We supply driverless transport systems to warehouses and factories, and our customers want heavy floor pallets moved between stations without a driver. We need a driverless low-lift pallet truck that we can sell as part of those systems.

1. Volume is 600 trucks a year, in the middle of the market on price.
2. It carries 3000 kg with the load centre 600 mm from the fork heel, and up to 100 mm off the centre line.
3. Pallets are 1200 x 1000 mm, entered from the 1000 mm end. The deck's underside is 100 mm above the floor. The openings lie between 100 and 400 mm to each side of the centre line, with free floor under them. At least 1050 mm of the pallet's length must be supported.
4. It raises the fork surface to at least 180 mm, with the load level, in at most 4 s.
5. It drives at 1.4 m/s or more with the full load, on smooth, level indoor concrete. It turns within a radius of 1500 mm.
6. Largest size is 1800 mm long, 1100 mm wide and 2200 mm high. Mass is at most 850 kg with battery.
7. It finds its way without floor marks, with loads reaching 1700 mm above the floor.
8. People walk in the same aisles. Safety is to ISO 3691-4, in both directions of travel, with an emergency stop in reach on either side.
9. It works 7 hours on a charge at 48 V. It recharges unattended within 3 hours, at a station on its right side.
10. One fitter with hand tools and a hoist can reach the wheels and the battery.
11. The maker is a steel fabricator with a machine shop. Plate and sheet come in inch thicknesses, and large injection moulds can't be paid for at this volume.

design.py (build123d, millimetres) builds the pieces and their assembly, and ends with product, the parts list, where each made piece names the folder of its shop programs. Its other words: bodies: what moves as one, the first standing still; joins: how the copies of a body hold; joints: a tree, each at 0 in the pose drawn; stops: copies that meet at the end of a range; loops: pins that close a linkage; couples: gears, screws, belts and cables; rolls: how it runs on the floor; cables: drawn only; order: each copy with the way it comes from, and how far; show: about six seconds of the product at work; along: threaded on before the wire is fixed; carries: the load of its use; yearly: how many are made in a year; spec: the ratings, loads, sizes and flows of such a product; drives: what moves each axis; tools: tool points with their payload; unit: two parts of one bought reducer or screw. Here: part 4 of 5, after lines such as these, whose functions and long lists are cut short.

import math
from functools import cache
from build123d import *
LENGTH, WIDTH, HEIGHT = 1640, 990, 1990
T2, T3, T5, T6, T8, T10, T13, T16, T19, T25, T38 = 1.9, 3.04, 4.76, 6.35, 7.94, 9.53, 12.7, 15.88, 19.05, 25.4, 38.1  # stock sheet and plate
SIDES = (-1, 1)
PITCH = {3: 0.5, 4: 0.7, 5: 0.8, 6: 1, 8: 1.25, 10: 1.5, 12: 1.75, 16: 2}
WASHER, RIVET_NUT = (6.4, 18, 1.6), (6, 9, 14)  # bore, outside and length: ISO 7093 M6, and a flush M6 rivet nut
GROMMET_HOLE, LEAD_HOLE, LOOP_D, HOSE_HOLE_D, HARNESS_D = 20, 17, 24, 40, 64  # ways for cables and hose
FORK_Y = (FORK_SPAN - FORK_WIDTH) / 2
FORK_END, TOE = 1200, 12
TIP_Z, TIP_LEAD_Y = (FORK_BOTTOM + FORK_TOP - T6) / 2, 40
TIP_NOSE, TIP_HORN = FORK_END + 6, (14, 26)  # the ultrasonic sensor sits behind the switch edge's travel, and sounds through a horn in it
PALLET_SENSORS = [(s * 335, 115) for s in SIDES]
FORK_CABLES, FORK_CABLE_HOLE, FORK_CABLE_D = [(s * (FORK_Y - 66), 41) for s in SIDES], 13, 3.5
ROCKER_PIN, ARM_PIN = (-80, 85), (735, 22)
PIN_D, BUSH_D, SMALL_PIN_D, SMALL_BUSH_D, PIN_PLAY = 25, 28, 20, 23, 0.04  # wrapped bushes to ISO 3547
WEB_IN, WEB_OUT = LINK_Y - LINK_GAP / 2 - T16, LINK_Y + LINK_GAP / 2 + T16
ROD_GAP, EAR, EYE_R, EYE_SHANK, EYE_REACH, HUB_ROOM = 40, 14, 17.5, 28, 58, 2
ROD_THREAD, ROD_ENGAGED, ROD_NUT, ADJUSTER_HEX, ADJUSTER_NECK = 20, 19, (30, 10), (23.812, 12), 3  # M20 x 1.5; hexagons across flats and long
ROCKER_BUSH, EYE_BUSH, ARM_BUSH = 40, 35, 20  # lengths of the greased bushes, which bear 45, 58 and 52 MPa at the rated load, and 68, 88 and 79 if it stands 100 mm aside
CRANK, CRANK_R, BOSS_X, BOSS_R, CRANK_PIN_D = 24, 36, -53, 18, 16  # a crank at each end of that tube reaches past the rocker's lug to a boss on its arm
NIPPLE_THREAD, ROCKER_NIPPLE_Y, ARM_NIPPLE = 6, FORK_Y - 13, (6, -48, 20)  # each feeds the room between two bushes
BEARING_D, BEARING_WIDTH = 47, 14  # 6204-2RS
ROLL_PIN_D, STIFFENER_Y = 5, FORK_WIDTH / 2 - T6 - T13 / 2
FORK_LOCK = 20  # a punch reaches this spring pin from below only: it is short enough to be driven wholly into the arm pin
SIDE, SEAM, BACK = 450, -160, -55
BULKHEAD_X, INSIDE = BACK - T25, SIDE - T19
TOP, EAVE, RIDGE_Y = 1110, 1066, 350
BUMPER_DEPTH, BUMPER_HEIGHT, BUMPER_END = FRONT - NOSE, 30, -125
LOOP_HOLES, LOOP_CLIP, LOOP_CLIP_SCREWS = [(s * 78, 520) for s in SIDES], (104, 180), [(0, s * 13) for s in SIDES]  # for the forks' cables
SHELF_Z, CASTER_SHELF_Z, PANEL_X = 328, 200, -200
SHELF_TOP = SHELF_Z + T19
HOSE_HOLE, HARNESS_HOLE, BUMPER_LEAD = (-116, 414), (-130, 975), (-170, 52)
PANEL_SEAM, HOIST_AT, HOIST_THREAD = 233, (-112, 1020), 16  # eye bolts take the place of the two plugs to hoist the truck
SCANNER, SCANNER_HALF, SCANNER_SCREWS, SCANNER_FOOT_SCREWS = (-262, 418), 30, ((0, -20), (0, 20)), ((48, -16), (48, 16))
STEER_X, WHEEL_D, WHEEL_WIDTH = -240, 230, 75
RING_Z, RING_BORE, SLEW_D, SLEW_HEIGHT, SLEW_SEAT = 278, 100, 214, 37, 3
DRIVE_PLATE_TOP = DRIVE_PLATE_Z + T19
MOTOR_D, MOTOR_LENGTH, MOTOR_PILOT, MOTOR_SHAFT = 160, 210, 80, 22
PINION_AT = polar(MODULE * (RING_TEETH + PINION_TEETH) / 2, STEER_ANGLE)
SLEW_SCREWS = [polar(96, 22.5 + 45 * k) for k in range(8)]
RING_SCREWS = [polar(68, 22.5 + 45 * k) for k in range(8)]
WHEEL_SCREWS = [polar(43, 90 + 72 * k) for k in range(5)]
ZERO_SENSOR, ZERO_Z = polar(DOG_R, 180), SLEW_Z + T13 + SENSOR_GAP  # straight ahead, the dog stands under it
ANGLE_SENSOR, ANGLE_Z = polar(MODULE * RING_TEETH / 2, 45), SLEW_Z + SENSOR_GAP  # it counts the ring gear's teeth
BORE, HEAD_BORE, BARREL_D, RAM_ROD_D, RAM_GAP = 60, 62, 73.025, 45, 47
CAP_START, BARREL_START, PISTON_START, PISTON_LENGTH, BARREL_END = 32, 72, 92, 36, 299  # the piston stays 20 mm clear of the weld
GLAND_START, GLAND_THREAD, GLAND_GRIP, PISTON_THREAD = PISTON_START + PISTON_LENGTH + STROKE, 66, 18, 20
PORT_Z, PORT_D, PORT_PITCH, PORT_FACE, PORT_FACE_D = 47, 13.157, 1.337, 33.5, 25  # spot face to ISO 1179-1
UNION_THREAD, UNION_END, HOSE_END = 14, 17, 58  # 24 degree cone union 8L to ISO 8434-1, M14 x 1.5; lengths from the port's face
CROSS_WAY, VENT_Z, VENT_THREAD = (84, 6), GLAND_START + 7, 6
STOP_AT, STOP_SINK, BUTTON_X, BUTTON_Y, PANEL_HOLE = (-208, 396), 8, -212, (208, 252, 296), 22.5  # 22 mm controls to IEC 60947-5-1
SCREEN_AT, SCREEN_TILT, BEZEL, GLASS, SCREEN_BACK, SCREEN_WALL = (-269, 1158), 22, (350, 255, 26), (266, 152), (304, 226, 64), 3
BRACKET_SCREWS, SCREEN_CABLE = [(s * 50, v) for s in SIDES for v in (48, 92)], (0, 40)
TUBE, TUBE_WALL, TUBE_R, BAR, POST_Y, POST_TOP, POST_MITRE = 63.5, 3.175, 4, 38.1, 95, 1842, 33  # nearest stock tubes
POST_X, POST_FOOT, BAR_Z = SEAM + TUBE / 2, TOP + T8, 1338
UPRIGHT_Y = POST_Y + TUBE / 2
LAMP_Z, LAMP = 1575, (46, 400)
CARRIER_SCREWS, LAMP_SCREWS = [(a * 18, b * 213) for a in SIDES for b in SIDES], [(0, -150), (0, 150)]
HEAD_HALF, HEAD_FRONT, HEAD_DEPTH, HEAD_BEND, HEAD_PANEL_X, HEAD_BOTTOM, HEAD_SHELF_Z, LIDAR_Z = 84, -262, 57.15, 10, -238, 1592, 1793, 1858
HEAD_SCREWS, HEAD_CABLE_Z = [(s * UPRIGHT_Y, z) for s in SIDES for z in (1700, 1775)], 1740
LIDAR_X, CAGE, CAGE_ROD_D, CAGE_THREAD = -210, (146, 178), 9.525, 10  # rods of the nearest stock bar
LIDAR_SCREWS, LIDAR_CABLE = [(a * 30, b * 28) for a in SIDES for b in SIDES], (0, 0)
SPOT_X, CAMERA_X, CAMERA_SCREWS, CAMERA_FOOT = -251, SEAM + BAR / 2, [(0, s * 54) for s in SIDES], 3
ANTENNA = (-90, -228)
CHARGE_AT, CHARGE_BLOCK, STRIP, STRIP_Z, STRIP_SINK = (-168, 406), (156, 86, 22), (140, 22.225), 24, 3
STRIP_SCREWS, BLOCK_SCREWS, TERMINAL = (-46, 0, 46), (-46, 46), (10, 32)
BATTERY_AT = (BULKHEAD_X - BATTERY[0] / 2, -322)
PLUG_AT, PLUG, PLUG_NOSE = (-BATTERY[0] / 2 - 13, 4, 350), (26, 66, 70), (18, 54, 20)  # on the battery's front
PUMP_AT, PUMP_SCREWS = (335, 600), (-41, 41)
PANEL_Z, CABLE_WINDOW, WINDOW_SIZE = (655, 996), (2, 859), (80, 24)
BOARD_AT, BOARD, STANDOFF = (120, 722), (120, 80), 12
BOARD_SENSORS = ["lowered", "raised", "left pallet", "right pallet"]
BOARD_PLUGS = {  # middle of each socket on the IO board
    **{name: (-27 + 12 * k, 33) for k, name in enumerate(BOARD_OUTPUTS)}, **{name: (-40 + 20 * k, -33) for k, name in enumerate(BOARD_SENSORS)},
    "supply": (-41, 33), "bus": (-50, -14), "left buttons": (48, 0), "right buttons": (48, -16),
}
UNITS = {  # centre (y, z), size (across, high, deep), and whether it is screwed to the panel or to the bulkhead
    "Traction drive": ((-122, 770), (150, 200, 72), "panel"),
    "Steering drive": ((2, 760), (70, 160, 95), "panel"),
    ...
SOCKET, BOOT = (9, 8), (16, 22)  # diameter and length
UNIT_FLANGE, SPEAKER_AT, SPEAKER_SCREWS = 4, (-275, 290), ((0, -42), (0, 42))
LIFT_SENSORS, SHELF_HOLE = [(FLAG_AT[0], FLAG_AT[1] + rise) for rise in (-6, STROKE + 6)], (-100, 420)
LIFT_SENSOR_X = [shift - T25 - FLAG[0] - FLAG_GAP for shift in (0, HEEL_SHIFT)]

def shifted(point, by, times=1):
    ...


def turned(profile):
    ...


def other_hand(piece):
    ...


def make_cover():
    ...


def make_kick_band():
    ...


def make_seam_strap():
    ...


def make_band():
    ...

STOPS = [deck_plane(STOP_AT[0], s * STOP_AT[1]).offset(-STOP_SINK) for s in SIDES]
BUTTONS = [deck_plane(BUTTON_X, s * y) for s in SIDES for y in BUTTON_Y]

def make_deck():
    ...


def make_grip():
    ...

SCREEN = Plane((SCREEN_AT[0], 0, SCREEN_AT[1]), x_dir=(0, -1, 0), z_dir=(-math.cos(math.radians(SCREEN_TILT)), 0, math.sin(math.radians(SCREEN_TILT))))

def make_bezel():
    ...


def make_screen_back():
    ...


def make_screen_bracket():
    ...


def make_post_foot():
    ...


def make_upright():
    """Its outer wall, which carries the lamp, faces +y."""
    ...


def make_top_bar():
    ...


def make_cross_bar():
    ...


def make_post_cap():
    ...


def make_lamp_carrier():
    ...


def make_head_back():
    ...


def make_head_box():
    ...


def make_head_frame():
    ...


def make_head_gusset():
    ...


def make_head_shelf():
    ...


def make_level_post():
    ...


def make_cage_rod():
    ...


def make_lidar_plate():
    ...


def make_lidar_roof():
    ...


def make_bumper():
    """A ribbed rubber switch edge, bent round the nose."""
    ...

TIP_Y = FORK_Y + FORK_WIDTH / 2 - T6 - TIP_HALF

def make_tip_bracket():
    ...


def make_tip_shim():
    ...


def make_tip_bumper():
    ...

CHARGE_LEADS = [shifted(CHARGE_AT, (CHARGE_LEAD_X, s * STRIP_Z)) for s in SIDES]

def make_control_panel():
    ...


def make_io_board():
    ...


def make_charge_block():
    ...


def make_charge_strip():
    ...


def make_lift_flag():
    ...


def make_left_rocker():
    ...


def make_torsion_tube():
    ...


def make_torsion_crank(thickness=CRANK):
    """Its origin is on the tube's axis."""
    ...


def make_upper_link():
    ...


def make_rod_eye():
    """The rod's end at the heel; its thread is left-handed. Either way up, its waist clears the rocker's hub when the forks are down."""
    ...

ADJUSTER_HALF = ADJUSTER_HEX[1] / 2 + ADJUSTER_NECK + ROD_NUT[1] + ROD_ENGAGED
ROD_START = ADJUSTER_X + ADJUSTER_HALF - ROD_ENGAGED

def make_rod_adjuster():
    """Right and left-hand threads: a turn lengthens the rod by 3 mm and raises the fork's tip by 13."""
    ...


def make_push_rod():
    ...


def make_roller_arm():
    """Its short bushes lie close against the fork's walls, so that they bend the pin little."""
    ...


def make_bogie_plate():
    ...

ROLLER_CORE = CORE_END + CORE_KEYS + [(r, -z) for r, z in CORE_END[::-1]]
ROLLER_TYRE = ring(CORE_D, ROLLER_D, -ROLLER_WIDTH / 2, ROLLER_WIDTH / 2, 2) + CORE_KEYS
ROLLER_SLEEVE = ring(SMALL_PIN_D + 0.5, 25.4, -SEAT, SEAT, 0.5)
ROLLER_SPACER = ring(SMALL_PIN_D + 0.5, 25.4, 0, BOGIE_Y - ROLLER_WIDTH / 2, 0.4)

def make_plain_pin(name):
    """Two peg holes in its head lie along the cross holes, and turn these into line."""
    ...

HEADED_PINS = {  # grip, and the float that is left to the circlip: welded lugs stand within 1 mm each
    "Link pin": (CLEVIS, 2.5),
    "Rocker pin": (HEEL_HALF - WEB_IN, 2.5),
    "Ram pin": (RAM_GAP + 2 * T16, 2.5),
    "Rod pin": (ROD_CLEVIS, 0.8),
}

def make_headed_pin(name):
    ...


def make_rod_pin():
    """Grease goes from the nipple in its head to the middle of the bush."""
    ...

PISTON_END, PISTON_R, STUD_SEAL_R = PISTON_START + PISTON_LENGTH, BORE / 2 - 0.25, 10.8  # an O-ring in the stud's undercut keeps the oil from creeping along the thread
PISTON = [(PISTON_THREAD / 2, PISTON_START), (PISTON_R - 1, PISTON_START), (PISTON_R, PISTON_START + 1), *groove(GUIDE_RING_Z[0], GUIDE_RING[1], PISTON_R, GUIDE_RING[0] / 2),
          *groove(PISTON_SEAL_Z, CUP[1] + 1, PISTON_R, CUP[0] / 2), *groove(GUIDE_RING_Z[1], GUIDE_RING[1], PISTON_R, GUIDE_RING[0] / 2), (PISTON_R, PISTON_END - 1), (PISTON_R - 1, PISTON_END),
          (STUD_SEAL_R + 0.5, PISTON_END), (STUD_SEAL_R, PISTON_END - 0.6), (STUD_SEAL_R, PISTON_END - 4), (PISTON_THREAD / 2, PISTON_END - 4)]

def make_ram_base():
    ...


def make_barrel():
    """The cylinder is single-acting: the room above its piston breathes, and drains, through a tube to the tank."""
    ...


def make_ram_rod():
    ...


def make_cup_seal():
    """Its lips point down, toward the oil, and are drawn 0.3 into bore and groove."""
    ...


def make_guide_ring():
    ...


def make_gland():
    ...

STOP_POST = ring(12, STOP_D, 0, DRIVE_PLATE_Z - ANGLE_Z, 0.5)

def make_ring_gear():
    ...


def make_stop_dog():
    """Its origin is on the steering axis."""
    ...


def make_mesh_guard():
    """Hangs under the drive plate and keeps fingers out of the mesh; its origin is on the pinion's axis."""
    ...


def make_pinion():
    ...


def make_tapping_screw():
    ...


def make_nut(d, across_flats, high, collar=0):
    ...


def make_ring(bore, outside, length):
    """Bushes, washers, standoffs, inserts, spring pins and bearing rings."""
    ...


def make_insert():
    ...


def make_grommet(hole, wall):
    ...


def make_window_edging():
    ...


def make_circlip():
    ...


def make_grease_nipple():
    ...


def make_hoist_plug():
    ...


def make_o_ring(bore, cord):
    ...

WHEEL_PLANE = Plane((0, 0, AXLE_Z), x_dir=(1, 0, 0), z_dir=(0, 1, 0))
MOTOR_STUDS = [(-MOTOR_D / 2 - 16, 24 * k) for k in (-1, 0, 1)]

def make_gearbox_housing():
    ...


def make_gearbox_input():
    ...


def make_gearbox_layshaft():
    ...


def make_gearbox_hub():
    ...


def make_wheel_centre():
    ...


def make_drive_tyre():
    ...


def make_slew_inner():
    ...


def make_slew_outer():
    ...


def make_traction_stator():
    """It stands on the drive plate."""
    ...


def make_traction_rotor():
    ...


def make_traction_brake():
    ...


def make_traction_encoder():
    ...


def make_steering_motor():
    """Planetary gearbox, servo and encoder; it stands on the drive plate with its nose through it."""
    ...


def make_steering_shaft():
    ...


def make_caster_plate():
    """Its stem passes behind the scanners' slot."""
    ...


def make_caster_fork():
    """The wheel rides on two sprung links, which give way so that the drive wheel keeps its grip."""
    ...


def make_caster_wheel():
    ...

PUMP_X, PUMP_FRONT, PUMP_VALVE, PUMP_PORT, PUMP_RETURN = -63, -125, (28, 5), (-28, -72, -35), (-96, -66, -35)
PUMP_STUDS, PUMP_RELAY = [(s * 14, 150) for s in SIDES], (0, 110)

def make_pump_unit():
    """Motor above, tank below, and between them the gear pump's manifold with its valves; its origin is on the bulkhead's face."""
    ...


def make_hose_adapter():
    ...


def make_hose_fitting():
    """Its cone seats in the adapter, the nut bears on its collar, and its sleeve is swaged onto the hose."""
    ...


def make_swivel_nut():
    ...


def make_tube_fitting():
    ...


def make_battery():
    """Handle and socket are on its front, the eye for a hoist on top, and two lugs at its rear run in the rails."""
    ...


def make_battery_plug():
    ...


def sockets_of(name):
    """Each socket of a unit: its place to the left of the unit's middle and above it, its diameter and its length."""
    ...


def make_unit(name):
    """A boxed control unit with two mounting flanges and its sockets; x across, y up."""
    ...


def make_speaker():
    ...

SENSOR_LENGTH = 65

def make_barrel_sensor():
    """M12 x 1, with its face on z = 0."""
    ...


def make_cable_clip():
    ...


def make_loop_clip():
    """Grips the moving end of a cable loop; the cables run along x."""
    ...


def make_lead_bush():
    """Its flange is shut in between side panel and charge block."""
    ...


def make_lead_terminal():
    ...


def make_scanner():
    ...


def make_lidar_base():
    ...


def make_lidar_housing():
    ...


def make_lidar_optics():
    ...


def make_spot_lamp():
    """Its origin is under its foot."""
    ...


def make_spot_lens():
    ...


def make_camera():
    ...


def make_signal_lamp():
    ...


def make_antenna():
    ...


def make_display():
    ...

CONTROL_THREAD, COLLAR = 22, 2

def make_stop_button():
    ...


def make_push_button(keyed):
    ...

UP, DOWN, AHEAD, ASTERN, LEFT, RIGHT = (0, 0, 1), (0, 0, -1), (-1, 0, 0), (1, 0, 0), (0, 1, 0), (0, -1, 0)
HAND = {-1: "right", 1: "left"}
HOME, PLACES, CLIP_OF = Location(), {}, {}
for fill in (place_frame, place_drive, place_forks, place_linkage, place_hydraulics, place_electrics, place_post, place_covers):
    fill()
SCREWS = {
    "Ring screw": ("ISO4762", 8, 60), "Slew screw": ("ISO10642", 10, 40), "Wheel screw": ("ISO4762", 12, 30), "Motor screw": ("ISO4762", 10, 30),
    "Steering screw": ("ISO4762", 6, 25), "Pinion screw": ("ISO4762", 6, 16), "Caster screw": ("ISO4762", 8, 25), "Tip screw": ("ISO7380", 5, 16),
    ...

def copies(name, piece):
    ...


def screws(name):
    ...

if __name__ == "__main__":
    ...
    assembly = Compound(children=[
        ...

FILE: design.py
        *copies("Lift flag", make_lift_flag()),  # Lift flag
        *copies("Tip bracket", make_tip_bracket()),  # Tip bracket
        *copies("Tip shim", make_tip_shim()),  # Tip shim
        *copies("Left rocker", make_left_rocker()),  # Left rocker
        *copies("Right rocker", other_hand(make_left_rocker())),  # Right rocker
        *copies("Torsion tube", make_torsion_tube()),  # Torsion tube
        *copies("Torsion crank", make_torsion_crank()),  # Torsion crank
        *copies("Upper link", make_upper_link()),  # Upper link
        *copies("Push rod", make_push_rod()),  # Push rod
        *copies("Rod eye", make_rod_eye()),  # Rod eye
        *copies("Rod adjuster", make_rod_adjuster()),  # Rod adjuster
        *copies("Roller arm", make_roller_arm()),  # Roller arm
        *copies("Bogie plate", make_bogie_plate()),  # Bogie plate
        *copies("Roller core", turned(ROLLER_CORE)),  # Roller core
        *copies("Roller tyre", turned(ROLLER_TYRE)),  # Roller tyre
        *copies("Roller sleeve", turned(ROLLER_SLEEVE)),  # Roller sleeve
        *copies("Roller spacer", turned(ROLLER_SPACER)),  # Roller spacer
        *copies("Roller axle", make_plain_pin("Roller axle")),  # Roller axle
        *copies("Bogie pin", make_plain_pin("Bogie pin")),  # Bogie pin
        *copies("Arm pin", make_plain_pin("Arm pin")),  # Arm pin
        *copies("Link pin", make_headed_pin("Link pin")),  # Link pin
        *copies("Rocker pin", make_headed_pin("Rocker pin")),  # Rocker pin
        *copies("Ram pin", make_headed_pin("Ram pin")),  # Ram pin
        *copies("Rod pin", make_rod_pin()),  # Rod pin
        *copies("Ram base", make_ram_base()),  # Ram base
        *copies("Barrel", make_barrel()),  # Barrel
        *copies("Gland", make_gland()),  # Gland
        *copies("Piston", turned(PISTON)),  # Piston
        *copies("Ram rod", make_ram_rod()),  # Ram rod
        *copies("Ring gear", make_ring_gear()),  # Ring gear
        *copies("Pinion", make_pinion()),  # Pinion
        *copies("Stop dog", make_stop_dog()),  # Stop dog
        *copies("Stop post", turned(STOP_POST)),  # Stop post
        *copies("Mesh guard", make_mesh_guard()),  # Mesh guard
        *copies("Control panel", make_control_panel()),  # Control panel
        *copies("IO board", make_io_board()),  # IO board
        *copies("Charge block", make_charge_block()),  # Charge block
        *copies("Charge strip", make_charge_strip()),  # Charge strip
        *copies("Post foot", make_post_foot()),  # Post foot
        *copies("Upright", make_upright()),  # Upright
        *copies("Top bar", make_top_bar()),  # Top bar
        *copies("Cross bar", make_cross_bar()),  # Cross bar
        *copies("Post cap", make_post_cap()),  # Post cap
        *copies("Screen bracket", make_screen_bracket()),  # Screen bracket
        *copies("Lamp carrier", make_lamp_carrier()),  # Lamp carrier
        *copies("Head back", make_head_back()),  # Head back
        *copies("Head box", make_head_box()),  # Head box
        *copies("Head frame", make_head_frame()),  # Head frame
        *copies("Head gusset", make_head_gusset()),  # Head gusset
        *copies("Head shelf", make_head_shelf()),  # Head shelf
        *copies("Level post", make_level_post()),  # Level post
        *copies("Lidar plate", make_lidar_plate()),  # Lidar plate
        *copies("Cage rod", make_cage_rod()),  # Cage rod
        *copies("Lidar roof", make_lidar_roof()),  # Lidar roof
        *copies("Cover", make_cover()),  # Cover
        *copies("Kick band", make_kick_band()),  # Kick band
        *copies("Seam strap", make_seam_strap()),  # Seam strap
        *copies("Band", make_band()),  # Band
        *copies("Deck", make_deck()),  # Deck
        *copies("Grip", make_grip()),  # Grip
        *copies("Bezel", make_bezel()),  # Bezel
        *copies("Screen back", make_screen_back()),  # Screen back
        *copies("Bumper", make_bumper()),  # Bumper
        *copies("Tip bumper", make_tip_bumper()),  # Tip bumper
        *copies("Gearbox housing", make_gearbox_housing()),  # Gearbox housing
        *copies("Gearbox input", make_gearbox_input()),  # Gearbox input
        *copies("Gearbox layshaft", make_gearbox_layshaft()),  # Gearbox layshaft
        *copies("Gearbox hub", make_gearbox_hub()),  # Gearbox hub
        *copies("Wheel centre", make_wheel_centre()),  # Wheel centre
        *copies("Drive tyre", make_drive_tyre()),  # Drive tyre
        *copies("Traction stator", make_traction_stator()),  # Traction stator
        *copies("Traction rotor", make_traction_rotor()),  # Traction rotor
        *copies("Traction brake", make_traction_brake()),  # Traction brake
        *copies("Traction encoder", make_traction_encoder()),  # Traction encoder
        *copies("Steering motor", make_steering_motor()),  # Steering motor
        *copies("Steering shaft", make_steering_shaft()),  # Steering shaft
        *copies("Caster plate", make_caster_plate()),  # Caster plate
        *copies("Caster fork", make_caster_fork()),  # Caster fork
        *copies("Caster wheel", make_caster_wheel()),  # Caster wheel
        *copies("Pump unit", make_pump_unit()),  # Pump unit
        *copies("Hose adapter", make_hose_adapter()),  # Hose adapter
        *copies("Hose fitting", make_hose_fitting()),  # Hose fitting
        *copies("Swivel nut", make_swivel_nut()),  # Swivel nut
        *copies("Tube fitting", make_tube_fitting()),  # Tube fitting
        *copies("Grease nipple", make_grease_nipple()),  # Grease nipple
        *copies("Hoist plug", make_hoist_plug()),  # Hoist plug
        *copies("Battery", make_battery()),  # Battery
        *copies("Battery plug", make_battery_plug()),  # Battery plug
        *copies("Speaker", make_speaker()),  # Speaker
        *copies("Cable clip", make_cable_clip()),  # Cable clip
        *copies("Scanner", make_scanner()),  # Scanner
        *copies("Lidar base", make_lidar_base()),  # Lidar base
        *copies("Lidar housing", make_lidar_housing()),  # Lidar housing
        *copies("Lidar optics", make_lidar_optics()),  # Lidar optics
        *copies("Spot lamp", make_spot_lamp()),  # Spot lamp
        *copies("Spot lens", make_spot_lens()),  # Spot lens
        *copies("Camera", make_camera()),  # Camera
        *copies("Signal lamp", make_signal_lamp()),  # Signal lamp
        *copies("Antenna", make_antenna()),  # Antenna
        *copies("Display", make_display()),  # Display
        *copies("Stop button", make_stop_button()),  # Stop button
        *copies("Insert", make_insert()),  # Insert
        *copies("Slew inner ring", make_slew_inner()),  # Slew inner ring
        *copies("Slew outer ring", make_slew_outer()),  # Slew outer ring
        *copies("Push button", make_push_button(False)),  # Push button
        *copies("Key switch", make_push_button(True)),  # Key switch
        *copies("Stop collar", make_ring(PANEL_HOLE, 60, COLLAR)),  # Stop collar
        *copies("Control nut", make_ring(CONTROL_THREAD, 29, 5)),  # Control nut
        *copies("Traction drive", make_unit("Traction drive")),  # Traction drive
        *copies("Steering drive", make_unit("Steering drive")),  # Steering drive
        *copies("Network switch", make_unit("Network switch")),  # Network switch
        *copies("Computer", make_unit("Computer")),  # Computer
        *copies("Safety controller", make_unit("Safety controller")),  # Safety controller
        *copies("Converter", make_unit("Converter")),  # Converter
        *copies("Main contactor", make_unit("Main contactor")),  # Main contactor
        *copies("Charge contactor", make_unit("Charge contactor")),  # Charge contactor
        *copies("Fuse block", make_unit("Fuse block")),  # Fuse block
        *copies("Main fuse", make_unit("Main fuse")),  # Main fuse
        *copies("Zero sensor", make_barrel_sensor()),  # Zero sensor
        *copies("Zero sensor nut", make_nut(12, 18, 6)),  # Zero sensor nut
        *copies("Angle sensor", make_barrel_sensor()),  # Angle sensor
        *copies("Angle sensor nut", make_nut(12, 18, 6)),  # Angle sensor nut
        *copies("Lift sensor", make_barrel_sensor()),  # Lift sensor
        *copies("Lift sensor nut", make_nut(12, 18, 6)),  # Lift sensor nut
        *copies("Pallet sensor", make_barrel_sensor()),  # Pallet sensor
        *copies("Pallet sensor nut", make_nut(12, 18, 6)),  # Pallet sensor nut
        *copies("Tip sensor", make_barrel_sensor()),  # Tip sensor
        *copies("Tip sensor nut", make_nut(12, 18, 6)),  # Tip sensor nut
        *copies("Rod nut", make_nut(ROD_THREAD, *ROD_NUT)),  # Rod nut
        *copies("Eye nut", make_nut(ROD_THREAD, *ROD_NUT)),  # Eye nut
        *copies("Pinion washer", make_ring(*WASHER)),  # Pinion washer
        *copies("Band washer", make_ring(*WASHER)),  # Band washer
        *copies("Deck washer", make_ring(*WASHER)),  # Deck washer
        *copies("Grommet", make_grommet(GROMMET_HOLE, TUBE_WALL)),  # Grommet
        *copies("Shelf grommet", make_grommet(GROMMET_HOLE, T8)),  # Shelf grommet
        *copies("Web grommet", make_grommet(HARNESS_D, T16)),  # Web grommet
        *copies("Hose grommet", make_grommet(HOSE_HOLE_D, T16)),  # Hose grommet
        *copies("Lead bush", make_lead_bush()),  # Lead bush
        *copies("Lead terminal", make_lead_terminal()),  # Lead terminal
        *copies("Loop grommet", make_grommet(LOOP_D, T25)),  # Loop grommet
        *copies("Loop clip", make_loop_clip()),  # Loop clip
        *copies("Window edging", make_window_edging()),  # Window edging
        *copies("Rocker bush", make_ring(PIN_D, BUSH_D, ROCKER_BUSH)),  # Rocker bush
        *copies("Link bush", make_ring(PIN_D, BUSH_D, 25)),  # Link bush
        *copies("Eye bush", make_ring(PIN_D, BUSH_D, EYE_BUSH)),  # Eye bush
        *copies("Ram bush", make_ring(PIN_D, BUSH_D, EYE_BUSH)),  # Ram bush
        *copies("Arm bush", make_ring(PIN_D, BUSH_D, ARM_BUSH)),  # Arm bush
        *copies("Bogie bush", make_ring(SMALL_PIN_D, SMALL_BUSH_D, 12)),  # Bogie bush
        *copies("Circlip", make_circlip()),  # Circlip
        *copies("Crank pin", make_ring(10, CRANK_PIN_D, 50)),  # Crank pin
        *copies("Fork lock pin", make_ring(3, ROLL_PIN_D, FORK_LOCK)),  # Fork lock pin
        *copies("Arm lock pin", make_ring(3, ROLL_PIN_D, 35)),  # Arm lock pin
        *copies("Axle lock pin", make_ring(3, ROLL_PIN_D, 30)),  # Axle lock pin
        *copies("Bearing inner ring", make_ring(SMALL_PIN_D, 28.6, BEARING_WIDTH)),  # Bearing inner ring
        *copies("Bearing outer ring", make_ring(28.7, BEARING_D, BEARING_WIDTH)),  # Bearing outer ring
        *copies("Piston seal", make_cup_seal()),  # Piston seal
        *copies("Guide ring", make_guide_ring()),  # Guide ring
        *copies("Stud seal", make_o_ring(17, 2.5)),  # Stud seal
        *copies("Head seal", make_o_ring(57, 2.5)),  # Head seal
        *copies("Rod seal", make_o_ring(44.5, 3)),  # Rod seal
        *copies("Wiper", make_ring(RAM_ROD_D, 51, 3.8)),  # Wiper
        *copies("Standoff", make_ring(3, 4.2, STANDOFF)),  # Standoff
        *copies("Rivet nut", make_ring(*RIVET_NUT)),  # Rivet nut
        *copies("Bezel screw", make_tapping_screw()),  # Bezel screw
        *screws("Ring screw"),  # Ring screw
        *screws("Slew screw"),  # Slew screw
        *screws("Wheel screw"),  # Wheel screw
        *screws("Motor screw"),  # Motor screw
        *screws("Steering screw"),  # Steering screw
        *screws("Pinion screw"),  # Pinion screw
        *screws("Caster screw"),  # Caster screw
        *screws("Tip screw"),  # Tip screw
        *screws("Clip screw"),  # Clip screw
        *screws("Pump screw"),  # Pump screw
        *screws("Battery screw"),  # Battery screw
        *screws("Speaker screw"),  # Speaker screw
        *screws("Panel screw"),  # Panel screw
        *screws("Unit screw"),  # Unit screw
        *screws("Board screw"),  # Board screw
        *screws("Scanner screw"),  # Scanner screw
        *screws("Block screw"),  # Block screw
        *screws("Strip screw"),  # Strip screw
        *screws("Foot screw"),  # Foot screw
        *screws("Camera screw"),  # Camera screw
        *screws("Lamp screw"),  # Lamp screw
        *screws("Carrier screw"),  # Carrier screw
        *screws("Head screw"),  # Head screw
        *screws("Spot screw"),  # Spot screw
        *screws("Level screw"),  # Level screw
        *screws("Lidar screw"),  # Lidar screw
        *screws("Cage screw"),  # Cage screw
        *screws("Roof screw"),  # Roof screw
        *screws("Cover screw"),  # Cover screw
        *screws("Band screw"),  # Band screw
        *screws("Deck screw"),  # Deck screw
        *screws("Screen screw"),  # Screen screw
        *screws("Dog screw"),  # Dog screw
        *screws("Plate screw"),  # Plate screw
        *screws("Post screw"),  # Post screw
        *screws("Skirt screw"),  # Skirt screw
        *screws("Scanner foot screw"),  # Scanner foot screw
        *screws("Hood screw"),  # Hood screw
        *screws("Top screw"),  # Top screw
        *screws("Rail screw"),  # Rail screw
        *screws("Loop screw"),  # Loop screw
        *screws("Guard screw"),  # Guard screw
        *screws("Crank screw"),  # Crank screw
        *screws("Side screw"),  # Side screw
    ])


# ---------------------------------------------------------------- the product

DARK, BLACK, BRIGHT = "#3b3b3d paint", "#1d1d1f plastic", "bright steel"
STRUCTURAL, MILD, ALLOY, TURNING, LIGHT = "structural steel S355", "mild steel S235", "alloy steel 42CrMo4", "free-cutting steel 11SMnPb30", "aluminium 5052-H32"


def made(material, finish, *names, **more):
    return {name: {"folder": name.lower().replace(" ", "_"), "material": material, "finish": finish, **more} for name in names}


def bought(what, finish, grams=None, **more):
    return {"bought": what, "finish": finish, **({"grams": grams} if grams else {}), **more}


def thread(male, d, start, end, pitch=None):
    return {"male": male, "d": d, "pitch": pitch or PITCH[d], "from": list(start), "to": list(end)}


def tapped(d, points, start, end):
    return [thread(False, d, (*p, start), (*p, end)) for p in points]


def on_axis(male, d, start, end, pitch):
    return [thread(male, d, (0, 0, start), (0, 0, end), pitch)]


GEARBOX = "helical-bevel wheel gearbox 22:1, oil-filled, 16 kN wheel load, 750 N m"
TRACTION = "traction motor 48 V 3 kW 3000 rpm with 24 V spring brake 16 N m and a safety encoder with two outputs"
STEERING = "servo gear motor 48 V 400 W, planetary 35:1, absolute encoder"
SLEW, WHEEL = "four-point slewing bearing 214 x 100 x 37, sealed", "polyurethane drive wheel 230 x 75, 15 kN"
CASTER_UNIT = "sprung swivel caster 80 x 45 polyurethane, 500 kg, on a long stem; 1.1 kN as it stands, 15 mm of travel up and 5 down"
POWER_PACK = "hydraulic power pack 48 V 2 kW, 7 l/min, 160 bar, 2 l tank, with start relay, relief valve set to 140 bar, check valve, flow limiter and 24 V lowering valve"
HOSE = "hose assembly DN6 to EN 857, 225 bar, with a 24 degree cone and swivel nut 8L at each end"
LIDAR, SPOT = "navigation lidar 360 degrees 24 V 10 W", "LED spot lamp 24 V 6 W"
SENSOR_THREAD, CONTROL = on_axis(True, 12, 0, -SENSOR_LENGTH, 1), on_axis(True, CONTROL_THREAD, 0, -16, 1)

PIECES = {
    **made(STRUCTURAL, DARK, "Base plate", "Bulkhead", "Right side panel", "Left side panel", "Inner web", "Outer web", "Drive plate", "Ram foot", "Battery shelf", "Pump shelf", "Caster shelf",
           "Side foot", "Ledge", "Post pad", "Post foot", "Heel plate", "Left fork", "Right fork", "Fork stiffener", "Heel cheek", "Head rib", "Pin lug", "Lift flag"),
    **made(MILD, DARK, "Top plate", "Deck shelf", "Band bar", "Cover tab", "Skirt", "Long tab", "Short tab", "Left guard", "Right guard", "Left liner", "Right liner", "Charge bracket", "Tip bracket",
           "Upright", "Top bar", "Cross bar", "Post cap", "Screen bracket", "Lamp carrier", "Mesh guard", "Skirt lug", "Left hood", "Right hood", "Scanner foot", "Battery rail"),
    **made(MILD, "zinc steel", "Caster shim", "Tip shim"),
    **made(MILD, "#262628 paint", "Head back", "Head box", "Head frame", "Head gusset", "Head shelf", "Lidar plate", "Lidar roof"),
    **made(TURNING, "blackened steel", "Level post", "Cage rod"),
    **made(TURNING, "zinc steel", "Roller sleeve", "Roller spacer", "Stop post"),
    **made(ALLOY, "#262628 paint", "Left rocker", "Right rocker", "Roller arm"),
    **made(STRUCTURAL, "#262628 paint", "Upper link", "Bogie plate", "Ram base", "Torsion tube", "Torsion crank"),
    **made(STRUCTURAL, "zinc steel", "Stop dog"),
    **made(ALLOY, BRIGHT, "Roller axle", "Bogie pin", "Ring gear", "Pinion"),
    **made(ALLOY, "blackened steel", "Arm pin", *HEADED_PINS),
    **made(STRUCTURAL, "#262628 paint", "Push rod", threads=[thread(False, ROD_THREAD, (ROD_START, 0, 0), (ROD_START + ROD_ENGAGED + 5, 0, 0), 1.5)]),
    **made(ALLOY, "blackened steel", "Rod adjuster", threads=[thread(True, ROD_THREAD, (0, 0, s * ADJUSTER_HALF), (0, 0, s * (ADJUSTER_HEX[1] / 2 + ADJUSTER_NECK)), 1.5) for s in SIDES]),
    **made(STRUCTURAL, "#262628 paint", "Rod eye", threads=[thread(False, ROD_THREAD, (EYE_REACH, 0, 0), (EYE_REACH - ROD_ENGAGED - 5, 0, 0), 1.5)]),
    **made(STRUCTURAL, "grey paint", "Roller core"),
    **made("TPU", "#e8923a plastic", "Roller tyre"),
    **made(STRUCTURAL, "#262628 paint", "Barrel", threads=on_axis(False, GLAND_THREAD, BARREL_END, BARREL_END - GLAND_GRIP, 2)),
    **made("cast iron", "blackened steel", "Gland", threads=on_axis(True, GLAND_THREAD, BARREL_END - GLAND_GRIP, BARREL_END - 4, 2)),
    **made("cast iron", "cast iron", "Piston", threads=on_axis(False, PISTON_THREAD, PISTON_START, PISTON_END - 4, 1.5)),
    **made("steel C45", "chrome", "Ram rod", threads=on_axis(True, PISTON_THREAD, PISTON_START + 4, PISTON_END - 4, 1.5)),
    **made(LIGHT, "aluminium", "Control panel"),
    **made("FR4", "green", "IO board"),
    **made("acetal (POM)", BLACK, "Charge block"),
    **made("copper", "nickel", "Charge strip"),
    **made("ABS", "#c4c6cc paint", "Cover", "Grip"),
    **made("ABS", "#38383a paint", "Kick band"),
    **made("ABS", "#38383a plastic", "Bezel", "Screen back", "Seam strap"),
    **made("ABS", "#2a2a2c plastic", "Deck"),
    **made("ABS", "#f07a1e paint", "Band"),
    "Bumper": bought("safety switch edge 22 x 30, self-adhesive, 24 V loop", "#303032 plastic", 1100, material="rubber EPDM"),
    "Tip bumper": bought("fork tip switch edge, self-adhesive, 24 V loop", BLACK, 200, material="rubber EPDM"),
    "Gearbox housing": bought(GEARBOX, "grey paint", 19000, threads=tapped(8, RING_SCREWS, RING_Z, RING_Z - 18)),
    "Gearbox input": bought(GEARBOX, BRIGHT, 400),
    "Gearbox layshaft": bought(GEARBOX, BRIGHT, 1300),
    "Gearbox hub": bought(GEARBOX, BRIGHT, 4000, threads=[thread(False, 12, *(WHEEL_PLANE.from_local_coords((*p, z)) for z in (-5, 12))) for p in WHEEL_SCREWS]),
    "Wheel centre": bought(WHEEL, "grey paint", 5200),
    "Drive tyre": bought(WHEEL, "#e8923a plastic", 1400, material="TPU"),
    "Slew inner ring": bought(SLEW, BRIGHT, 3500),
    "Slew outer ring": bought(SLEW, BRIGHT, 3200, threads=tapped(10, SLEW_SCREWS, SLEW_HEIGHT, 4)),
    "Traction stator": bought(TRACTION, "aluminium", 17000),
    "Traction rotor": bought(TRACTION, BRIGHT, 7500),
    "Traction brake": bought(TRACTION, "blackened steel", 3200),
    "Traction encoder": bought(TRACTION, BLACK, 200),
    "Steering motor": bought(STEERING, "#262628 paint", 3400),
    "Steering shaft": bought(STEERING, BRIGHT, 250, threads=tapped(6, [(0, 0)], 0.5, 19)),
    "Caster plate": bought(CASTER_UNIT, "blackened steel", 1100),
    "Caster fork": bought(CASTER_UNIT, "blackened steel", 1200),
    "Caster wheel": bought(CASTER_UNIT, BLACK, 750),
    "Pump unit": bought(POWER_PACK, "#262628 paint", 15000, threads=[thread(False, 10, (0, y, 0), (-22, y, 0)) for y in PUMP_SCREWS] + [
        thread(False, PORT_D, PUMP_PORT, shifted(PUMP_PORT, UP, 16), PORT_PITCH), thread(False, VENT_THREAD, PUMP_RETURN, shifted(PUMP_RETURN, UP, 10))]),
    "Hose adapter": bought("straight stud adapter ISO 8434-1, G1/4 with its face seal to 8L", "zinc steel", 30,
                           threads=on_axis(True, PORT_D, 0, -11, PORT_PITCH) + on_axis(True, UNION_THREAD, UNION_END, 7, 1.5)),
    "Hose fitting": bought(HOSE, "zinc steel", 40),
    "Swivel nut": bought(HOSE, "zinc steel", 15, threads=on_axis(False, UNION_THREAD, UNION_END - 8, UNION_END + 3, 1.5)),
    "Tube fitting": bought("push-in fitting for 4 mm tube, sealant on its M6 thread", "nickel", 8, threads=on_axis(True, VENT_THREAD, 0, -5, 1)),
    "Grease nipple": bought("grease nipple DIN 71412 M6 x 1", "zinc steel", 3, threads=on_axis(True, NIPPLE_THREAD, 0, -5, 1)),
    "Hoist plug": bought("socket screw plug M16", "blackened steel", 20, threads=on_axis(True, HOIST_THREAD, 0, -12, PITCH[HOIST_THREAD])),
    "Battery": bought("LiFePO4 battery 48 V 80 Ah in a steel case with handle, eye and socket, with BMS protection and thermistor", "#2d4f7c paint", 48000),
    "Battery plug": bought("keyed battery plug 48 V 160 A with pilot contacts", "#55565a plastic", 250, material="PA6"),
    "Traction drive": bought("traction motor controller 48 V 200 A, CAN, key input with precharge, safe torque off", "aluminium", 2400),
    "Steering drive": bought("servo drive 48 V 30 A, CAN, key input with precharge, safe torque off", "#262628 paint", 800),
    "Network switch": bought("Ethernet switch with Wi-Fi client and two powered ports, 24 V 22 W", "#2d4f7c paint", 450),
    "Computer": bought("fanless navigation computer 24 V 40 W", "aluminium", 1500),
    "Safety controller": bought("two-channel safety controller with speed and angle monitoring and force-guided relay contacts 6 A, 24 V 5 W", "yellow plastic", 450),
    "Converter": bought("DC/DC converter 48 V to 24 V 300 W", "aluminium", 800),
    "Main contactor": bought("main contactor 48 V 200 A, coil 24 V", BLACK, 600),
    "Charge contactor": bought("charge contactor 48 V 100 A, coil 24 V", BLACK, 500),
    "Main fuse": bought("fuse holder with a 160 A fuse, 58 V", BLACK, 150),
    "Fuse block": bought("fuse block 58 V with live, keyed and switched bars, and fuses of 80, 80, 30, 10, 10, 5 and 5 A", BLACK, 300),
    "Speaker": bought("voice alarm speaker 24 V 5 W", BLACK, 250),
    "Scanner": bought("safety laser scanner 270 degrees 24 V 4 W", "#262628 plastic", 350, threads=tapped(5, SCANNER_SCREWS, 0, 14)),
    "Lidar base": bought(LIDAR, "#2f9e5b paint", 300, threads=tapped(5, LIDAR_SCREWS, 0, 12)),
    "Lidar housing": bought(LIDAR, "#4a4a4c plastic", 400),
    "Lidar optics": bought(LIDAR, "#e0352b plastic", 100),
    "Spot lamp": bought(SPOT, BLACK, 220, threads=tapped(6, [(0, 0)], 0, 10)),
    "Spot lens": bought(SPOT, "#8c8c90 plastic", 15),
    "Camera": bought("pallet depth camera 24 V 4 W", "aluminium", 90),
    "Signal lamp": bought("LED signal lamp bar 24 V 5 W", "white plastic", 160, threads=tapped(4, LAMP_SCREWS, 0, 8)),
    "Antenna": bought("Wi-Fi stub antenna", BLACK, 10, threads=on_axis(True, 8, 0, -9, PITCH[8])),
    "Display": bought("touch display 24 V 8 W", "#565a6e plastic", 650),
    "Stop button": bought("emergency stop button 22 mm, two NC contacts 24 V", "#e0231e plastic", 60, threads=CONTROL),
    "Stop collar": bought("emergency stop collar 60 mm", "#f2d21e plastic", 6),
    "Push button": bought("push button 22 mm 24 V", BLACK, 30, threads=CONTROL),
    "Key switch": bought("key switch 22 mm 48 V 10 A", BLACK, 50, threads=CONTROL),
    "Control nut": bought("panel nut M22 x 1", BLACK, 2, threads=on_axis(False, CONTROL_THREAD, 0, 5, 1)),
    "Zero sensor": bought("inductive sensor M12 24 V", "nickel", 30, threads=SENSOR_THREAD),
    "Angle sensor": bought("two-channel gear tooth sensor M12 24 V", "nickel", 30, threads=SENSOR_THREAD),
    "Lift sensor": bought("flush inductive sensor M12 24 V, range 4 mm", "nickel", 30, threads=SENSOR_THREAD),
    "Pallet sensor": bought("photoelectric sensor M12 24 V", "nickel", 30, threads=SENSOR_THREAD),
    "Tip sensor": bought("ultrasonic safety sensor M12 24 V, PL d, two self-tested outputs, range 400 mm", "nickel", 30, threads=SENSOR_THREAD),
    **{f"{use} sensor nut": {"bought": "ISO4035 M12x1"} for use in ("Zero", "Angle", "Lift", "Pallet", "Tip")},
    "Cable clip": bought("clip for two 3.5 mm cables, with a brass M5 nut", BLACK, 2, threads=tapped(5, [(0, 0)], 0, 5.5)),
    **{name: bought(f"steel-backed bronze bush ISO 3547 25 x 28 x {length} with grease pockets, 140 MPa when swinging, 280 at rest", "zinc steel", material=MILD) for name, length in
       (("Rocker bush", ROCKER_BUSH), ("Eye bush", EYE_BUSH), ("Arm bush", ARM_BUSH))},
    **{name: bought(f"steel-backed PTFE bush ISO 3547 {size}, dry-running, 44 MPa when swinging", "zinc steel", material=MILD) for name, size in
       (("Link bush", "25 x 28 x 25"), ("Ram bush", f"25 x 28 x {EYE_BUSH}"), ("Bogie bush", "20 x 23 x 12"))},
    "Circlip": bought("circlip DIN 471 25 x 1.2", "blackened steel", material="spring steel", flexible=True),
    **{name: bought(f"spring pin ISO 8752 {size}", "blackened steel", material="spring steel") for name, size in (("Fork lock pin", f"5 x {FORK_LOCK}"), ("Arm lock pin", "5 x 35"), ("Axle lock pin", "5 x 30"), ("Crank pin", "16 x 50"))},
    "Bearing inner ring": {"bought": "BEARING 6204"},
    "Bearing outer ring": {"bought": "BEARING 6204"},
    "Piston seal": bought("polyurethane U-cup piston seal ISO 5597 60 x 50 x 8, 400 bar", "#2f6fb5 plastic", 7, material="TPU"),
    "Guide ring": bought("guide strip ISO 10766 4 x 1.55, bronze-filled PTFE, cut from the roll", "#6b5a40 plastic", 3, material="PTFE", flexible=True),
    "Stud seal": {"bought": "ORING 17x2.5", "material": "rubber NBR"},
    "Head seal": {"bought": "ORING 57x2.5", "material": "rubber NBR"},
    "Rod seal": {"bought": "ORING 44.5x3", "material": "rubber NBR"},
    "Wiper": bought("rod wiper ring 45 x 51 x 3.8", "black rubber", 2, material="rubber NBR"),
    **{name: bought(f"thin nut ISO 8675 M20 x 1.5{hand}", "zinc steel", 36, threads=on_axis(False, ROD_THREAD, 0, ROD_NUT[1], 1.5)) for name, hand in (("Rod nut", ""), ("Eye nut", ", left-hand"))},
    **{f"{use} washer": bought("washer ISO 7093 M6", "blackened steel", 3) for use in ("Pinion", "Band", "Deck")},
    "Grommet": bought("cable grommet for a 20 mm hole", "black rubber", 2, material="rubber EPDM"),
    "Shelf grommet": bought("cable grommet for a 20 mm hole in 8 mm plate", "black rubber", 2, material="rubber EPDM"),
    "Web grommet": bought("cable grommet for a 64 mm hole in 16 mm plate", "black rubber", 15, material="rubber EPDM"),
    "Hose grommet": bought("grommet for a 40 mm hole in 16 mm plate", "black rubber", 9, material="rubber EPDM"),
    "Window edging": bought("edge protection strip for 6 mm plate", "black rubber", 8, material="rubber EPDM"),
    "Lead bush": bought("flanged insulating bush 17 x 13 x 25", BLACK, 3, material="PA6"),
    "Loop grommet": bought("long cable grommet for a 24 mm hole in 25 mm plate", "black rubber", 7, material="rubber EPDM"),
    "Loop clip": bought("cable clamp for three 3.5 mm cables", BLACK, 4, material="PA6"),
    "Lead terminal": bought("end-on crimp terminal 10 mm2 with an M5 thread, 80 A", "nickel", 17, threads=tapped(5, [(0, 0)], 0, 16)),
    "Rivet nut": bought("flush blind rivet nut M6", "zinc steel", 3, threads=tapped(6, [(0, 0)], 0, RIVET_NUT[2])),
    "Standoff": {"bought": f"STANDOFF M3x{STANDOFF}"},
    "Insert": {"bought": "INSERT M5x8"},
    "Bezel screw": {"bought": "TAPPING 3.5x13"},
    **{name: {"bought": f"{standard} M{d}x{length}", "finish": "blackened steel"} for name, (standard, d, length) in SCREWS.items()},
}

SENSOR_SEATS = {
    "Drive plate": [((*p, 0), (*p, T19)) for p in (ZERO_SENSOR, ANGLE_SENSOR)],
    "Bulkhead": [((BULKHEAD_X, *p), (BACK, *p)) for p in LIFT_SENSORS],
    "Heel plate": [((-T25, *p), (0, *p)) for p in PALLET_SENSORS],
    "Tip bracket": [((FORK_END + 4 - T6, 0, TIP_Z), (FORK_END + 4, 0, TIP_Z))],
}
for name, bores in SENSOR_SEATS.items():
    PIECES[name]["threads"] = [thread(False, 12, *ends, 1) for ends in bores]


def named(name, *numbers):
    """The copies of a piece, or those of these numbers."""
    return [f"{name}-{k}" for k in numbers or range(1, len(PLACES[name]) + 1)]


def unit(*names):
    return [copy for name in names for copy in named(name)]


def half_of(name, side):
    """The copies of a piece on the right or on the left."""
    count = len(PLACES[name]) // 2
    return named(name)[count:] if side > 0 else named(name)[:count]


def where(copy):
    name, _, number = copy.rpartition("-")
    return PLACES[name][int(number) - 1][1]


BODIES = {"frame": []}
for name, stands in PLACES.items():
    for copy, (body, _) in zip(named(name), stands):
        BODIES.setdefault(body, []).append(copy)


# ---------------------------------------------------------------- cables and hose


def cable(d, colour, *corners, radius=None):
    """A cable through corners, each rounded to 3.2 diameters. A corner is (x, y, z) on the body frame, or (body, x, y, z)."""
    stations = [(c[0], Vector(c[1:])) if isinstance(c, tuple) and isinstance(c[0], str) else ("frame", Vector(c)) for c in corners]
    legs = [b - a for (_, a), (_, b) in zip(stations, stations[1:])]
    through = [(*stations[0], legs[0])]
    for (body, at), before, after in zip(stations[1:], legs, legs[1:]):
        reach = (radius or 3.2 * d) * math.tan(math.radians(before.get_angle(after)) / 2)
        through += [(body, at - before.normalized() * reach, before), (body, at + after.normalized() * reach, after)] if reach > 1 else [(body, at, after)]
    through.append((*stations[-1], legs[-1]))
    return {"d": d, "finish": f"{colour} rubber", "through": [[body, [round(v, 1) for v in at], [round(v, 3) for v in way.normalized()]] for body, at, way in through]}


def socket(name, way, lane):
    """From a socket or stud of a unit, or of the IO board, straight ahead to the plane x = lane."""
    if name in UNITS:
        (y, z), (_, _, deep), carrier = UNITS[name]
        left, up, _, length = sockets_of(name)[way]
        x, y, z = (PANEL_X - T6 if carrier == "panel" else BULKHEAD_X) - deep + SOCKET[1] - length, y + left, z + up
    else:
        x, y, z = PANEL_X - STANDOFF - 1.6, BOARD_AT[0] - BOARD_PLUGS[way][0], BOARD_AT[1] + BOARD_PLUGS[way][1]
    return [(x, y, z), (lane, y, z)]


def into(name, way, lane):
    return socket(name, way, lane)[::-1]


def patch(d, colour, start, end, lane, *via):
    """Joins two sockets by way of points (y, z) in the plane x = lane."""
    return cable(d, colour, *socket(*start, lane), *[(lane, *p) for p in via], *into(*end, lane))


def through_window(start, lane, slot):
    entry = CABLE_WINDOW[0] + slot, CABLE_WINDOW[1]
    return [*socket(*start, lane), (lane, 65, entry[1]), (lane, *entry), (-165, *entry), (-165, entry[0], 930)]


def to_post(start, lane, slot, y):
    """From a socket through the panel's window, and up through the top plate at y."""
    return [*through_window(start, lane, slot), (POST_X, y, 1050)]


def under_control(seat):
    """Up to the contacts under a control of the deck."""
    foot = seat.origin - seat.z_dir * 44
    under = foot - seat.z_dir * 20
    return [under + Vector(-34, 0, -4), under, foot]


def to_control(seat, start, lane, z):
    side = math.copysign(1, seat.origin.Y)
    return [*socket(*start, lane), (lane, side * 140, z), (-262, side * 210, z), (-255, side * 245, 1014), *under_control(seat)]


def to_scanner(side, way, lane):
    """Over the battery, or past the pump, and down through the shelf."""
    x, y = SHELF_HOLE[0], side * SHELF_HOLE[1]
    past = [(lane, 200, 690), (-290, y, 680), (x, y, 680)] if side > 0 else [(lane, -150, 975), (-240, -230, 968), (x, y, 968)]
    return [*socket("Safety controller", way, lane), *past, (x, y, 290), (x - 37, y, 230)]

def to_forks(side, start, lane, shift, *via):
    """From a socket under the panel, through the bulkhead, and down a hanging loop to the heel plate."""
    y, z = LOOP_HOLES[side > 0]
    gap = (BACK - T25) / 2 + shift
    return [*socket(*start, lane), *via, (lane, y + shift, 644), (-128, y + shift, 644), (-96, y + shift, 600), (-96, y + shift, z), (gap, y + shift, z), (gap, side * 52, z - 60),
            (gap, side * 52, 330), *[("forks", gap, side * LOOP_CLIP[0], LOOP_CLIP[1] + dz) for dz in (25, -20)]]


def fork_cables(side):
    hand, (y, z), (py, pz), on_forks = HAND[side], FORK_CABLES[side > 0], PALLET_SENSORS[side > 0], lambda *points: [("forks", *p) for p in points]
    tip, wall, gap = side * TIP_Y, side * (FORK_Y - STIFFENER_Y + T13 / 2 + 2.1), (BACK - T25) / 2
    along = lambda x, dz: on_forks((x, side * LOOP_CLIP[0], z + dz), (x, y, z + dz), (0, y, z + dz), (100, wall, z + dz),
                                   *[(ARM_PIN[0] + dx, wall, z + dz + rise) for dx, rise in ((-23, 0), (0, 7), (23, 0))], (975, wall, z + dz))  # over the roller arm's hub
    return [
        cable(FORK_CABLE_D, "yellow", *to_forks(side, ("Safety controller", f"{hand} edge"), -312, -4, *[(-312, side * 44, v) for v in (870, 680)]), *along(gap - 4, -2),
              *on_forks((1060, tip + TIP_LEAD_Y, TIP_Z), (FORK_END - 10, tip + TIP_LEAD_Y, TIP_Z))),
        cable(FORK_CABLE_D, "yellow", *to_forks(side, ("Safety controller", f"{hand} tip"), -308, 0, *[(-308, side * 48, v) for v in (870, 680)]), *along(gap, 2),
              *on_forks((1070, tip, TIP_Z), (TIP_NOSE - SENSOR_LENGTH - 6, tip, TIP_Z))),
        cable(FORK_CABLE_D, "grey", *to_forks(side, ("IO board", f"{hand} pallet"), -256, 4),
              *on_forks((gap + 4, side * 150, 140), (gap + 4, side * 304, 140), (-48, side * 308, pz), (-88, side * 308, pz), (-88, py, pz), (-SENSOR_LENGTH - 6, py, pz))),
    ]


def from_plug(dy, z):
    x, y, foot = shifted((*BATTERY_AT, SHELF_TOP), PLUG_AT)
    return [(x, y + dy, foot - PLUG_NOSE[2]), (x, y + dy, z)]


def on_pump(x, y, z, *ahead):
    """The way to a point of the power pack, from these places ahead of it."""
    return [(v, PUMP_AT[0] + y, PUMP_AT[1] + z) for v in (*ahead, BULKHEAD_X + x)]


def down_to(x, y, z, start):
    """Straight down to a point, given from the steering axis."""
    return [(STEER_X + x, y, v) for v in (start, z)]


def through_webs(dx, dz):
    return [(HARNESS_HOLE[0] + dx, s * (WEB_OUT + 24), HARNESS_HOLE[1] + dz) for s in SIDES]


def charge_lead(k):
    x, z = CHARGE_LEADS[k]
    return [(x, TERMINAL[1] - SIDE - T6 - CHARGE_BLOCK[2] + STRIP_SINK, z), (x, -416, z), (x - 46 + 36 * k, -416, z + 90)]


LAMP_Y, HEAD_INSIDE = POST_Y + TUBE + T2, (-190, 0, HEAD_CABLE_Z)
BRAKE_Z, ENCODER_Z, FUSED_Z = DRIVE_PLATE_TOP + MOTOR_LENGTH + 25, DRIVE_PLATE_TOP + MOTOR_LENGTH + 58, UNITS["Fuse block"][0][1]
HOSE_TOP, TUBE_TOP = (shifted((BULKHEAD_X, *PUMP_AT), shifted(port, DOWN, length)) for port, length in ((PUMP_PORT, HOSE_END), (PUMP_RETURN, 18)))
HOSE_R = 75  # the least that DN6 hose to EN 857 bears

# Rails: 48 V from the battery's plug through the 160 A main fuse (25 mm2). The plug is the isolator; pulled, it leaves the battery's socket free for a hand-held charger.
#   Live bar, ahead of the main contactor: charge contactor and strips (60 A; fuse 80 A, 10 mm2) and the key switch (fuse 10 A).
#   Keyed bar, behind the key switch: the converter (fuse 10 A, 1.5 mm2), which gives 24 V, 12 A, and each drive's key input (fuse 5 A), which feeds its logic and precharges it before the contactor closes.
#   Behind the main contactor: traction drive (75 A, 200 A peak), and the switched bar with the pump's start relay (50 A; fuse 80 A, 16 mm2) and the steering drive (20 A peak; fuse 30 A, 4 mm2).
# Returns: the plug's minus to the traction drive's minus studs, and from there to lower strip, pump, steering drive and converter. All other cables carry their own return.
# Traction drive: motor (three leads of 16 mm2), encoder, and the brake (24 V, 1.2 A) by way of the safety controller. Steering drive: servo with its encoder.
#   Both drives, the battery and the IO board are on the computer's CAN bus.
# Safety controller: inputs from both stop buttons, both scanners, the bumper, both tip sensors, both tip bumpers, the encoder's second output, the angle and zero sensors, and the computer.
#   It switches the scanners' fields with speed and angle. Forks first it allows 0.3 m/s while both tip sensors find 400 mm clear (laden, the spring brake alone stops the truck in 100 mm,
#   with 0.15 s of delay); nearer than that, as in a pallet, it allows 0.05 m/s, from which the spring brake alone stops the truck in 9 mm of the tip bumpers' 15 mm of overtravel.
#   At a stop it lets the traction drive brake (up to 5 kN), then takes the torque off both drives and opens both poles of the brake's lead, so that the springs brake whatever the drive does;
#   it also opens the main contactor and breaks the leads of lowering valve and pump relay.
# IO board (24 V, 3 A): outputs to lowering valve, pump relay, charge contactor, left and right signal lamp, spot lamp and speaker; inputs from lift and pallet sensors and five buttons.
# Network switch: computer, lidar and camera (both powered through their cables) and the antenna. One cable from the computer brings the display its power and signal.
CABLES = [
    cable(10, "red", *from_plug(-22, 868), (-334, -240, 868), (-346, -150, 868), (-346, 150, 868), *into("Main fuse", "IN", -324)),
    patch(10, "red", ("Main fuse", "OUT"), ("Main contactor", "IN"), -190),
    patch(8, "red", ("Main contactor", "LIVE"), ("Fuse block", "LIVE"), -184),
    patch(8, "red", ("Main contactor", "SWITCHED"), ("Fuse block", "SWITCHED"), -184),
    cable(10, "red", *socket("Main contactor", "OUT", -322), (-346, 150, 842), *into("Traction drive", "B+", -346)),
    cable(10, "black", *from_plug(2, 827), *into("Traction drive", "B-", -336)),
    cable(8, "red", *socket("Fuse block", "PUMP", -262), *on_pump(PUMP_FRONT - BOOT[1], *PUMP_STUDS[1], -262)),
    cable(8, "black", *socket("Traction drive", "PUMP-", -338), (-338, -60, 785), (-338, 170, 785), *on_pump(PUMP_FRONT - BOOT[1], *PUMP_STUDS[0], -300)),
    cable(7, "red", *charge_lead(1), (-132, -416, 930), (-166, -380, 975), *into("Charge contactor", "IN", -166)),
    cable(7, "red", *socket("Charge contactor", "OUT", -170), (-150, -275, 1030), *through_webs(0, 19), (-170, 330, 985), *into("Fuse block", "CHARGE", -170)),
    cable(7, "black", *charge_lead(0), (-168, -416, 850), (-215, -416, 900), (-215, -416, 985), (-275, -290, 945), (-322, -190, 900), (-322, -141, 880), *into("Traction drive", "CHARGE-", -322)),
    cable(5, "red", *socket("Fuse block", "steering", -286), (-286, 230, FUSED_Z), (-324, 150, 890), *into("Steering drive", "feed", -324)),
    patch(5, "black", ("Traction drive", "steering -"), ("Steering drive", "return"), -320),
    cable(4, "red", *socket("Fuse block", "converter", -268), (-268, 230, FUSED_Z), (-326, 120, FUSED_Z), (-326, 20, 890), *into("Converter", "feed", -326)),
    patch(4, "black", ("Traction drive", "converter -"), ("Converter", "return"), -300),
    cable(3, "red", *socket("Fuse block", "traction key", -274), (-274, 230, FUSED_Z), (-330, 130, 900), (-330, 0, 810), *into("Traction drive", "key", -330)),
    cable(3, "red", *socket("Fuse block", "steering key", -280), (-280, 230, FUSED_Z), (-318, 140, 890), *into("Steering drive", "key", -318)),
    cable(4, "red", *socket("Fuse block", "key switch", -250), (-250, 330, 975), *under_control(BUTTONS[-1])),
    *[cable(8, "orange", *socket("Traction drive", phase, STEER_X + x), *down_to(x, y, DRIVE_PLATE_TOP + 190 + BOOT[1], 620 + y)) for phase, (x, y) in zip("UVW", MOTOR_STUDS)],
    patch(5, "black", ("Traction drive", "brake"), ("Safety controller", "brake in"), -305),
    cable(5, "black", *socket("Safety controller", "brake", -311), (-311, -84, 860), (-311, -84, 690), (-305, -148, 645), (STEER_X, -135, BRAKE_Z), (STEER_X, -63, BRAKE_Z)),
    cable(5, "grey", *socket("Traction drive", "encoder", -303), (-303, -136, 660), (STEER_X, -70, ENCODER_Z), (STEER_X, -29, ENCODER_Z)),
    cable(8, "orange", *socket("Steering drive", "SERVO", -352), (-352, -100, 640), (-270, -125, 612), *down_to(*PINION_AT, DRIVE_PLATE_TOP + 218, 612)),
    cable(4, "yellow", *socket("Safety controller", "encoder", -318), (-318, -38, 870), (-318, -38, 670), (-305, 0, ENCODER_Z), (STEER_X - 29, 0, ENCODER_Z)),
    cable(4, "yellow", *socket("Safety controller", "zero", -322), (-322, 50, 870), (-322, 50, 440), *down_to(*ZERO_SENSOR, ZERO_Z + SENSOR_LENGTH + 6, 420)),
    cable(4, "yellow", *socket("Safety controller", "angle", -306), (-306, 52, 870), (-306, 52, 660), (-280, 95, 625), *down_to(*ANGLE_SENSOR, ANGLE_Z + SENSOR_LENGTH + 6, 625)),
    patch(5, "black", ("Converter", "safety"), ("Safety controller", "supply"), -304),
    patch(5, "black", ("Converter", "computer"), ("Computer", "supply"), -310, (-90, 982), (20, 982)),
    patch(5, "black", ("Converter", "switch"), ("Network switch", "supply"), -296, (-90, 884), (30, 884)),
    patch(5, "black", ("Converter", "board"), ("IO board", "supply"), -290, (-150, 878), (60, 878)),
    patch(4, "purple", ("Computer", "board"), ("IO board", "bus"), -282),
    patch(4, "purple", ("Computer", "drives"), ("Steering drive", "bus in"), -316),
    patch(4, "purple", ("Steering drive", "bus out"), ("Traction drive", "bus"), -326, (-36, 744)),
    cable(4, "purple", *from_plug(22, 795), *into("Traction drive", "battery", -310)),
    patch(5, "blue", ("Computer", "switch"), ("Network switch", "computer"), -286),
    patch(4, "yellow", ("Safety controller", "traction"), ("Traction drive", "safe off"), -306),
    patch(4, "yellow", ("Safety controller", "steering"), ("Steering drive", "safe off"), -316),
    patch(4, "yellow", ("Safety controller", "computer"), ("Computer", "safety"), -304),
    cable(4, "yellow", *socket("Safety controller", "contactor", -302), (-302, 150, 912), (-262, 230, FUSED_Z), *into("Main contactor", "coil", -262)),
    *[cable(3.5, "yellow", *to_control(seat, ("Safety controller", f"{HAND[s]} stop"), -316, 976)) for s, seat in zip(SIDES, STOPS)],
    *[cable(5, "yellow", *to_scanner(s, f"{HAND[s]} scanner", -322), (-137, s * SCANNER[1], 85), (SCANNER[0] + SCANNER_HALF, s * SCANNER[1], 85)) for s in SIDES],
    cable(3, "yellow", *to_scanner(-1, "bumper", -302), (BUMPER_LEAD[0], -410, 150), (BUMPER_LEAD[0], -410, BUMPER_LEAD[1]), (BUMPER_LEAD[0], BUMPER_DEPTH - WIDTH / 2, BUMPER_LEAD[1])),
    *[cable(3, "grey", *to_control(seat, ("IO board", "right buttons" if seat.origin.Y < 0 else "left buttons"), -328, 984)) for seat in BUTTONS[:-1]],
    *[patch(4, "grey", ("IO board", output), ("Safety controller", way), -312, (60, 870)) for output, way in (("lowering valve", "valve in"), ("pump relay", "relay in"))],
    cable(4, "grey", *socket("Safety controller", "valve", -308), (-308, 200, 760), *on_pump(PUMP_FRONT - 55, *PUMP_VALVE, -290)),
    cable(4, "grey", *socket("Safety controller", "relay", -304), (-304, 200, 770), *on_pump(PUMP_FRONT - SOCKET[1], *PUMP_RELAY, -270)),
    cable(4, "grey", *through_window(("IO board", "charge contactor"), -270, -24), (-140, -150, 970), through_webs(-10, -5)[0], *into("Charge contactor", "coil", -145)),
    cable(4, "grey", *socket("IO board", "speaker", -296), (-296, 235, 680), (-322, 250, 470), (-326, 268, SHELF_TOP + 20), (SPEAKER_AT[0] - 26, SPEAKER_AT[1] - 14, SHELF_TOP + 20)),
    *[cable(4, "grey", *socket("IO board", name, -240), (-240, 140, 640), (-165, 140, 640), (-165, y, z), (x - SENSOR_LENGTH - 6, y, z))
      for name, x, (y, z) in zip(BOARD_SENSORS, LIFT_SENSOR_X, LIFT_SENSORS)],
    *fork_cables(-1), *fork_cables(1),
    *[cable(4, "grey", *to_post(("IO board", f"{HAND[s]} lamp"), -264, 26 + 5 * s, s * (UPRIGHT_Y + 10)), (POST_X, s * (UPRIGHT_Y + 10), LAMP_Z), (POST_X, s * LAMP_Y, LAMP_Z)) for s in SIDES],
    cable(4, "grey", *to_post(("IO board", "spot lamp"), -276, -16, 10 - UPRIGHT_Y), (POST_X, 10 - UPRIGHT_Y, HEAD_CABLE_Z), (POST_X, -10, HEAD_CABLE_Z), shifted(HEAD_INSIDE, (0, -10, 0)),
          (HEAD_INSIDE[0], 0, HEAD_BOTTOM + 45), (SPOT_X + 11, 0, HEAD_BOTTOM + 45)),
    cable(6, "blue", *to_post(("Network switch", "lidar"), -278, 12, UPRIGHT_Y), (POST_X, UPRIGHT_Y, HEAD_CABLE_Z), (POST_X, 0, HEAD_CABLE_Z), (LIDAR_X, 0, HEAD_CABLE_Z), (LIDAR_X, 0, LIDAR_Z + T5)),
    cable(4, "blue", *to_post(("Network switch", "camera"), -270, 3, UPRIGHT_Y - 10), (POST_X - 1, UPRIGHT_Y - 10, BAR_Z), (POST_X - 1, 80, BAR_Z), (CAMERA_X + 9, 50, BAR_Z), (CAMERA_X + 9, 24, BAR_Z),
          (CAMERA_X, 0, BAR_Z), (CAMERA_X, 0, BAR_Z + BAR / 2)),
    cable(6, "black", *to_post(("Computer", "display"), -296, -7, 0), (POST_X, 0, POST_FOOT + 20), *[SCREEN.from_local_coords((*SCREEN_CABLE, z)) for z in (-SCREEN_BACK[2] - 35, -SCREEN_WALL - 10)]),
    cable(3, "black", *through_window(("Network switch", "antenna"), -260, -31), (-120, -150, 962), through_webs(14, -10)[0], (ANTENNA[0] - 4, ANTENNA[1] - 22, 1000), (*ANTENNA, 1070), (*ANTENNA, TOP - 9)),
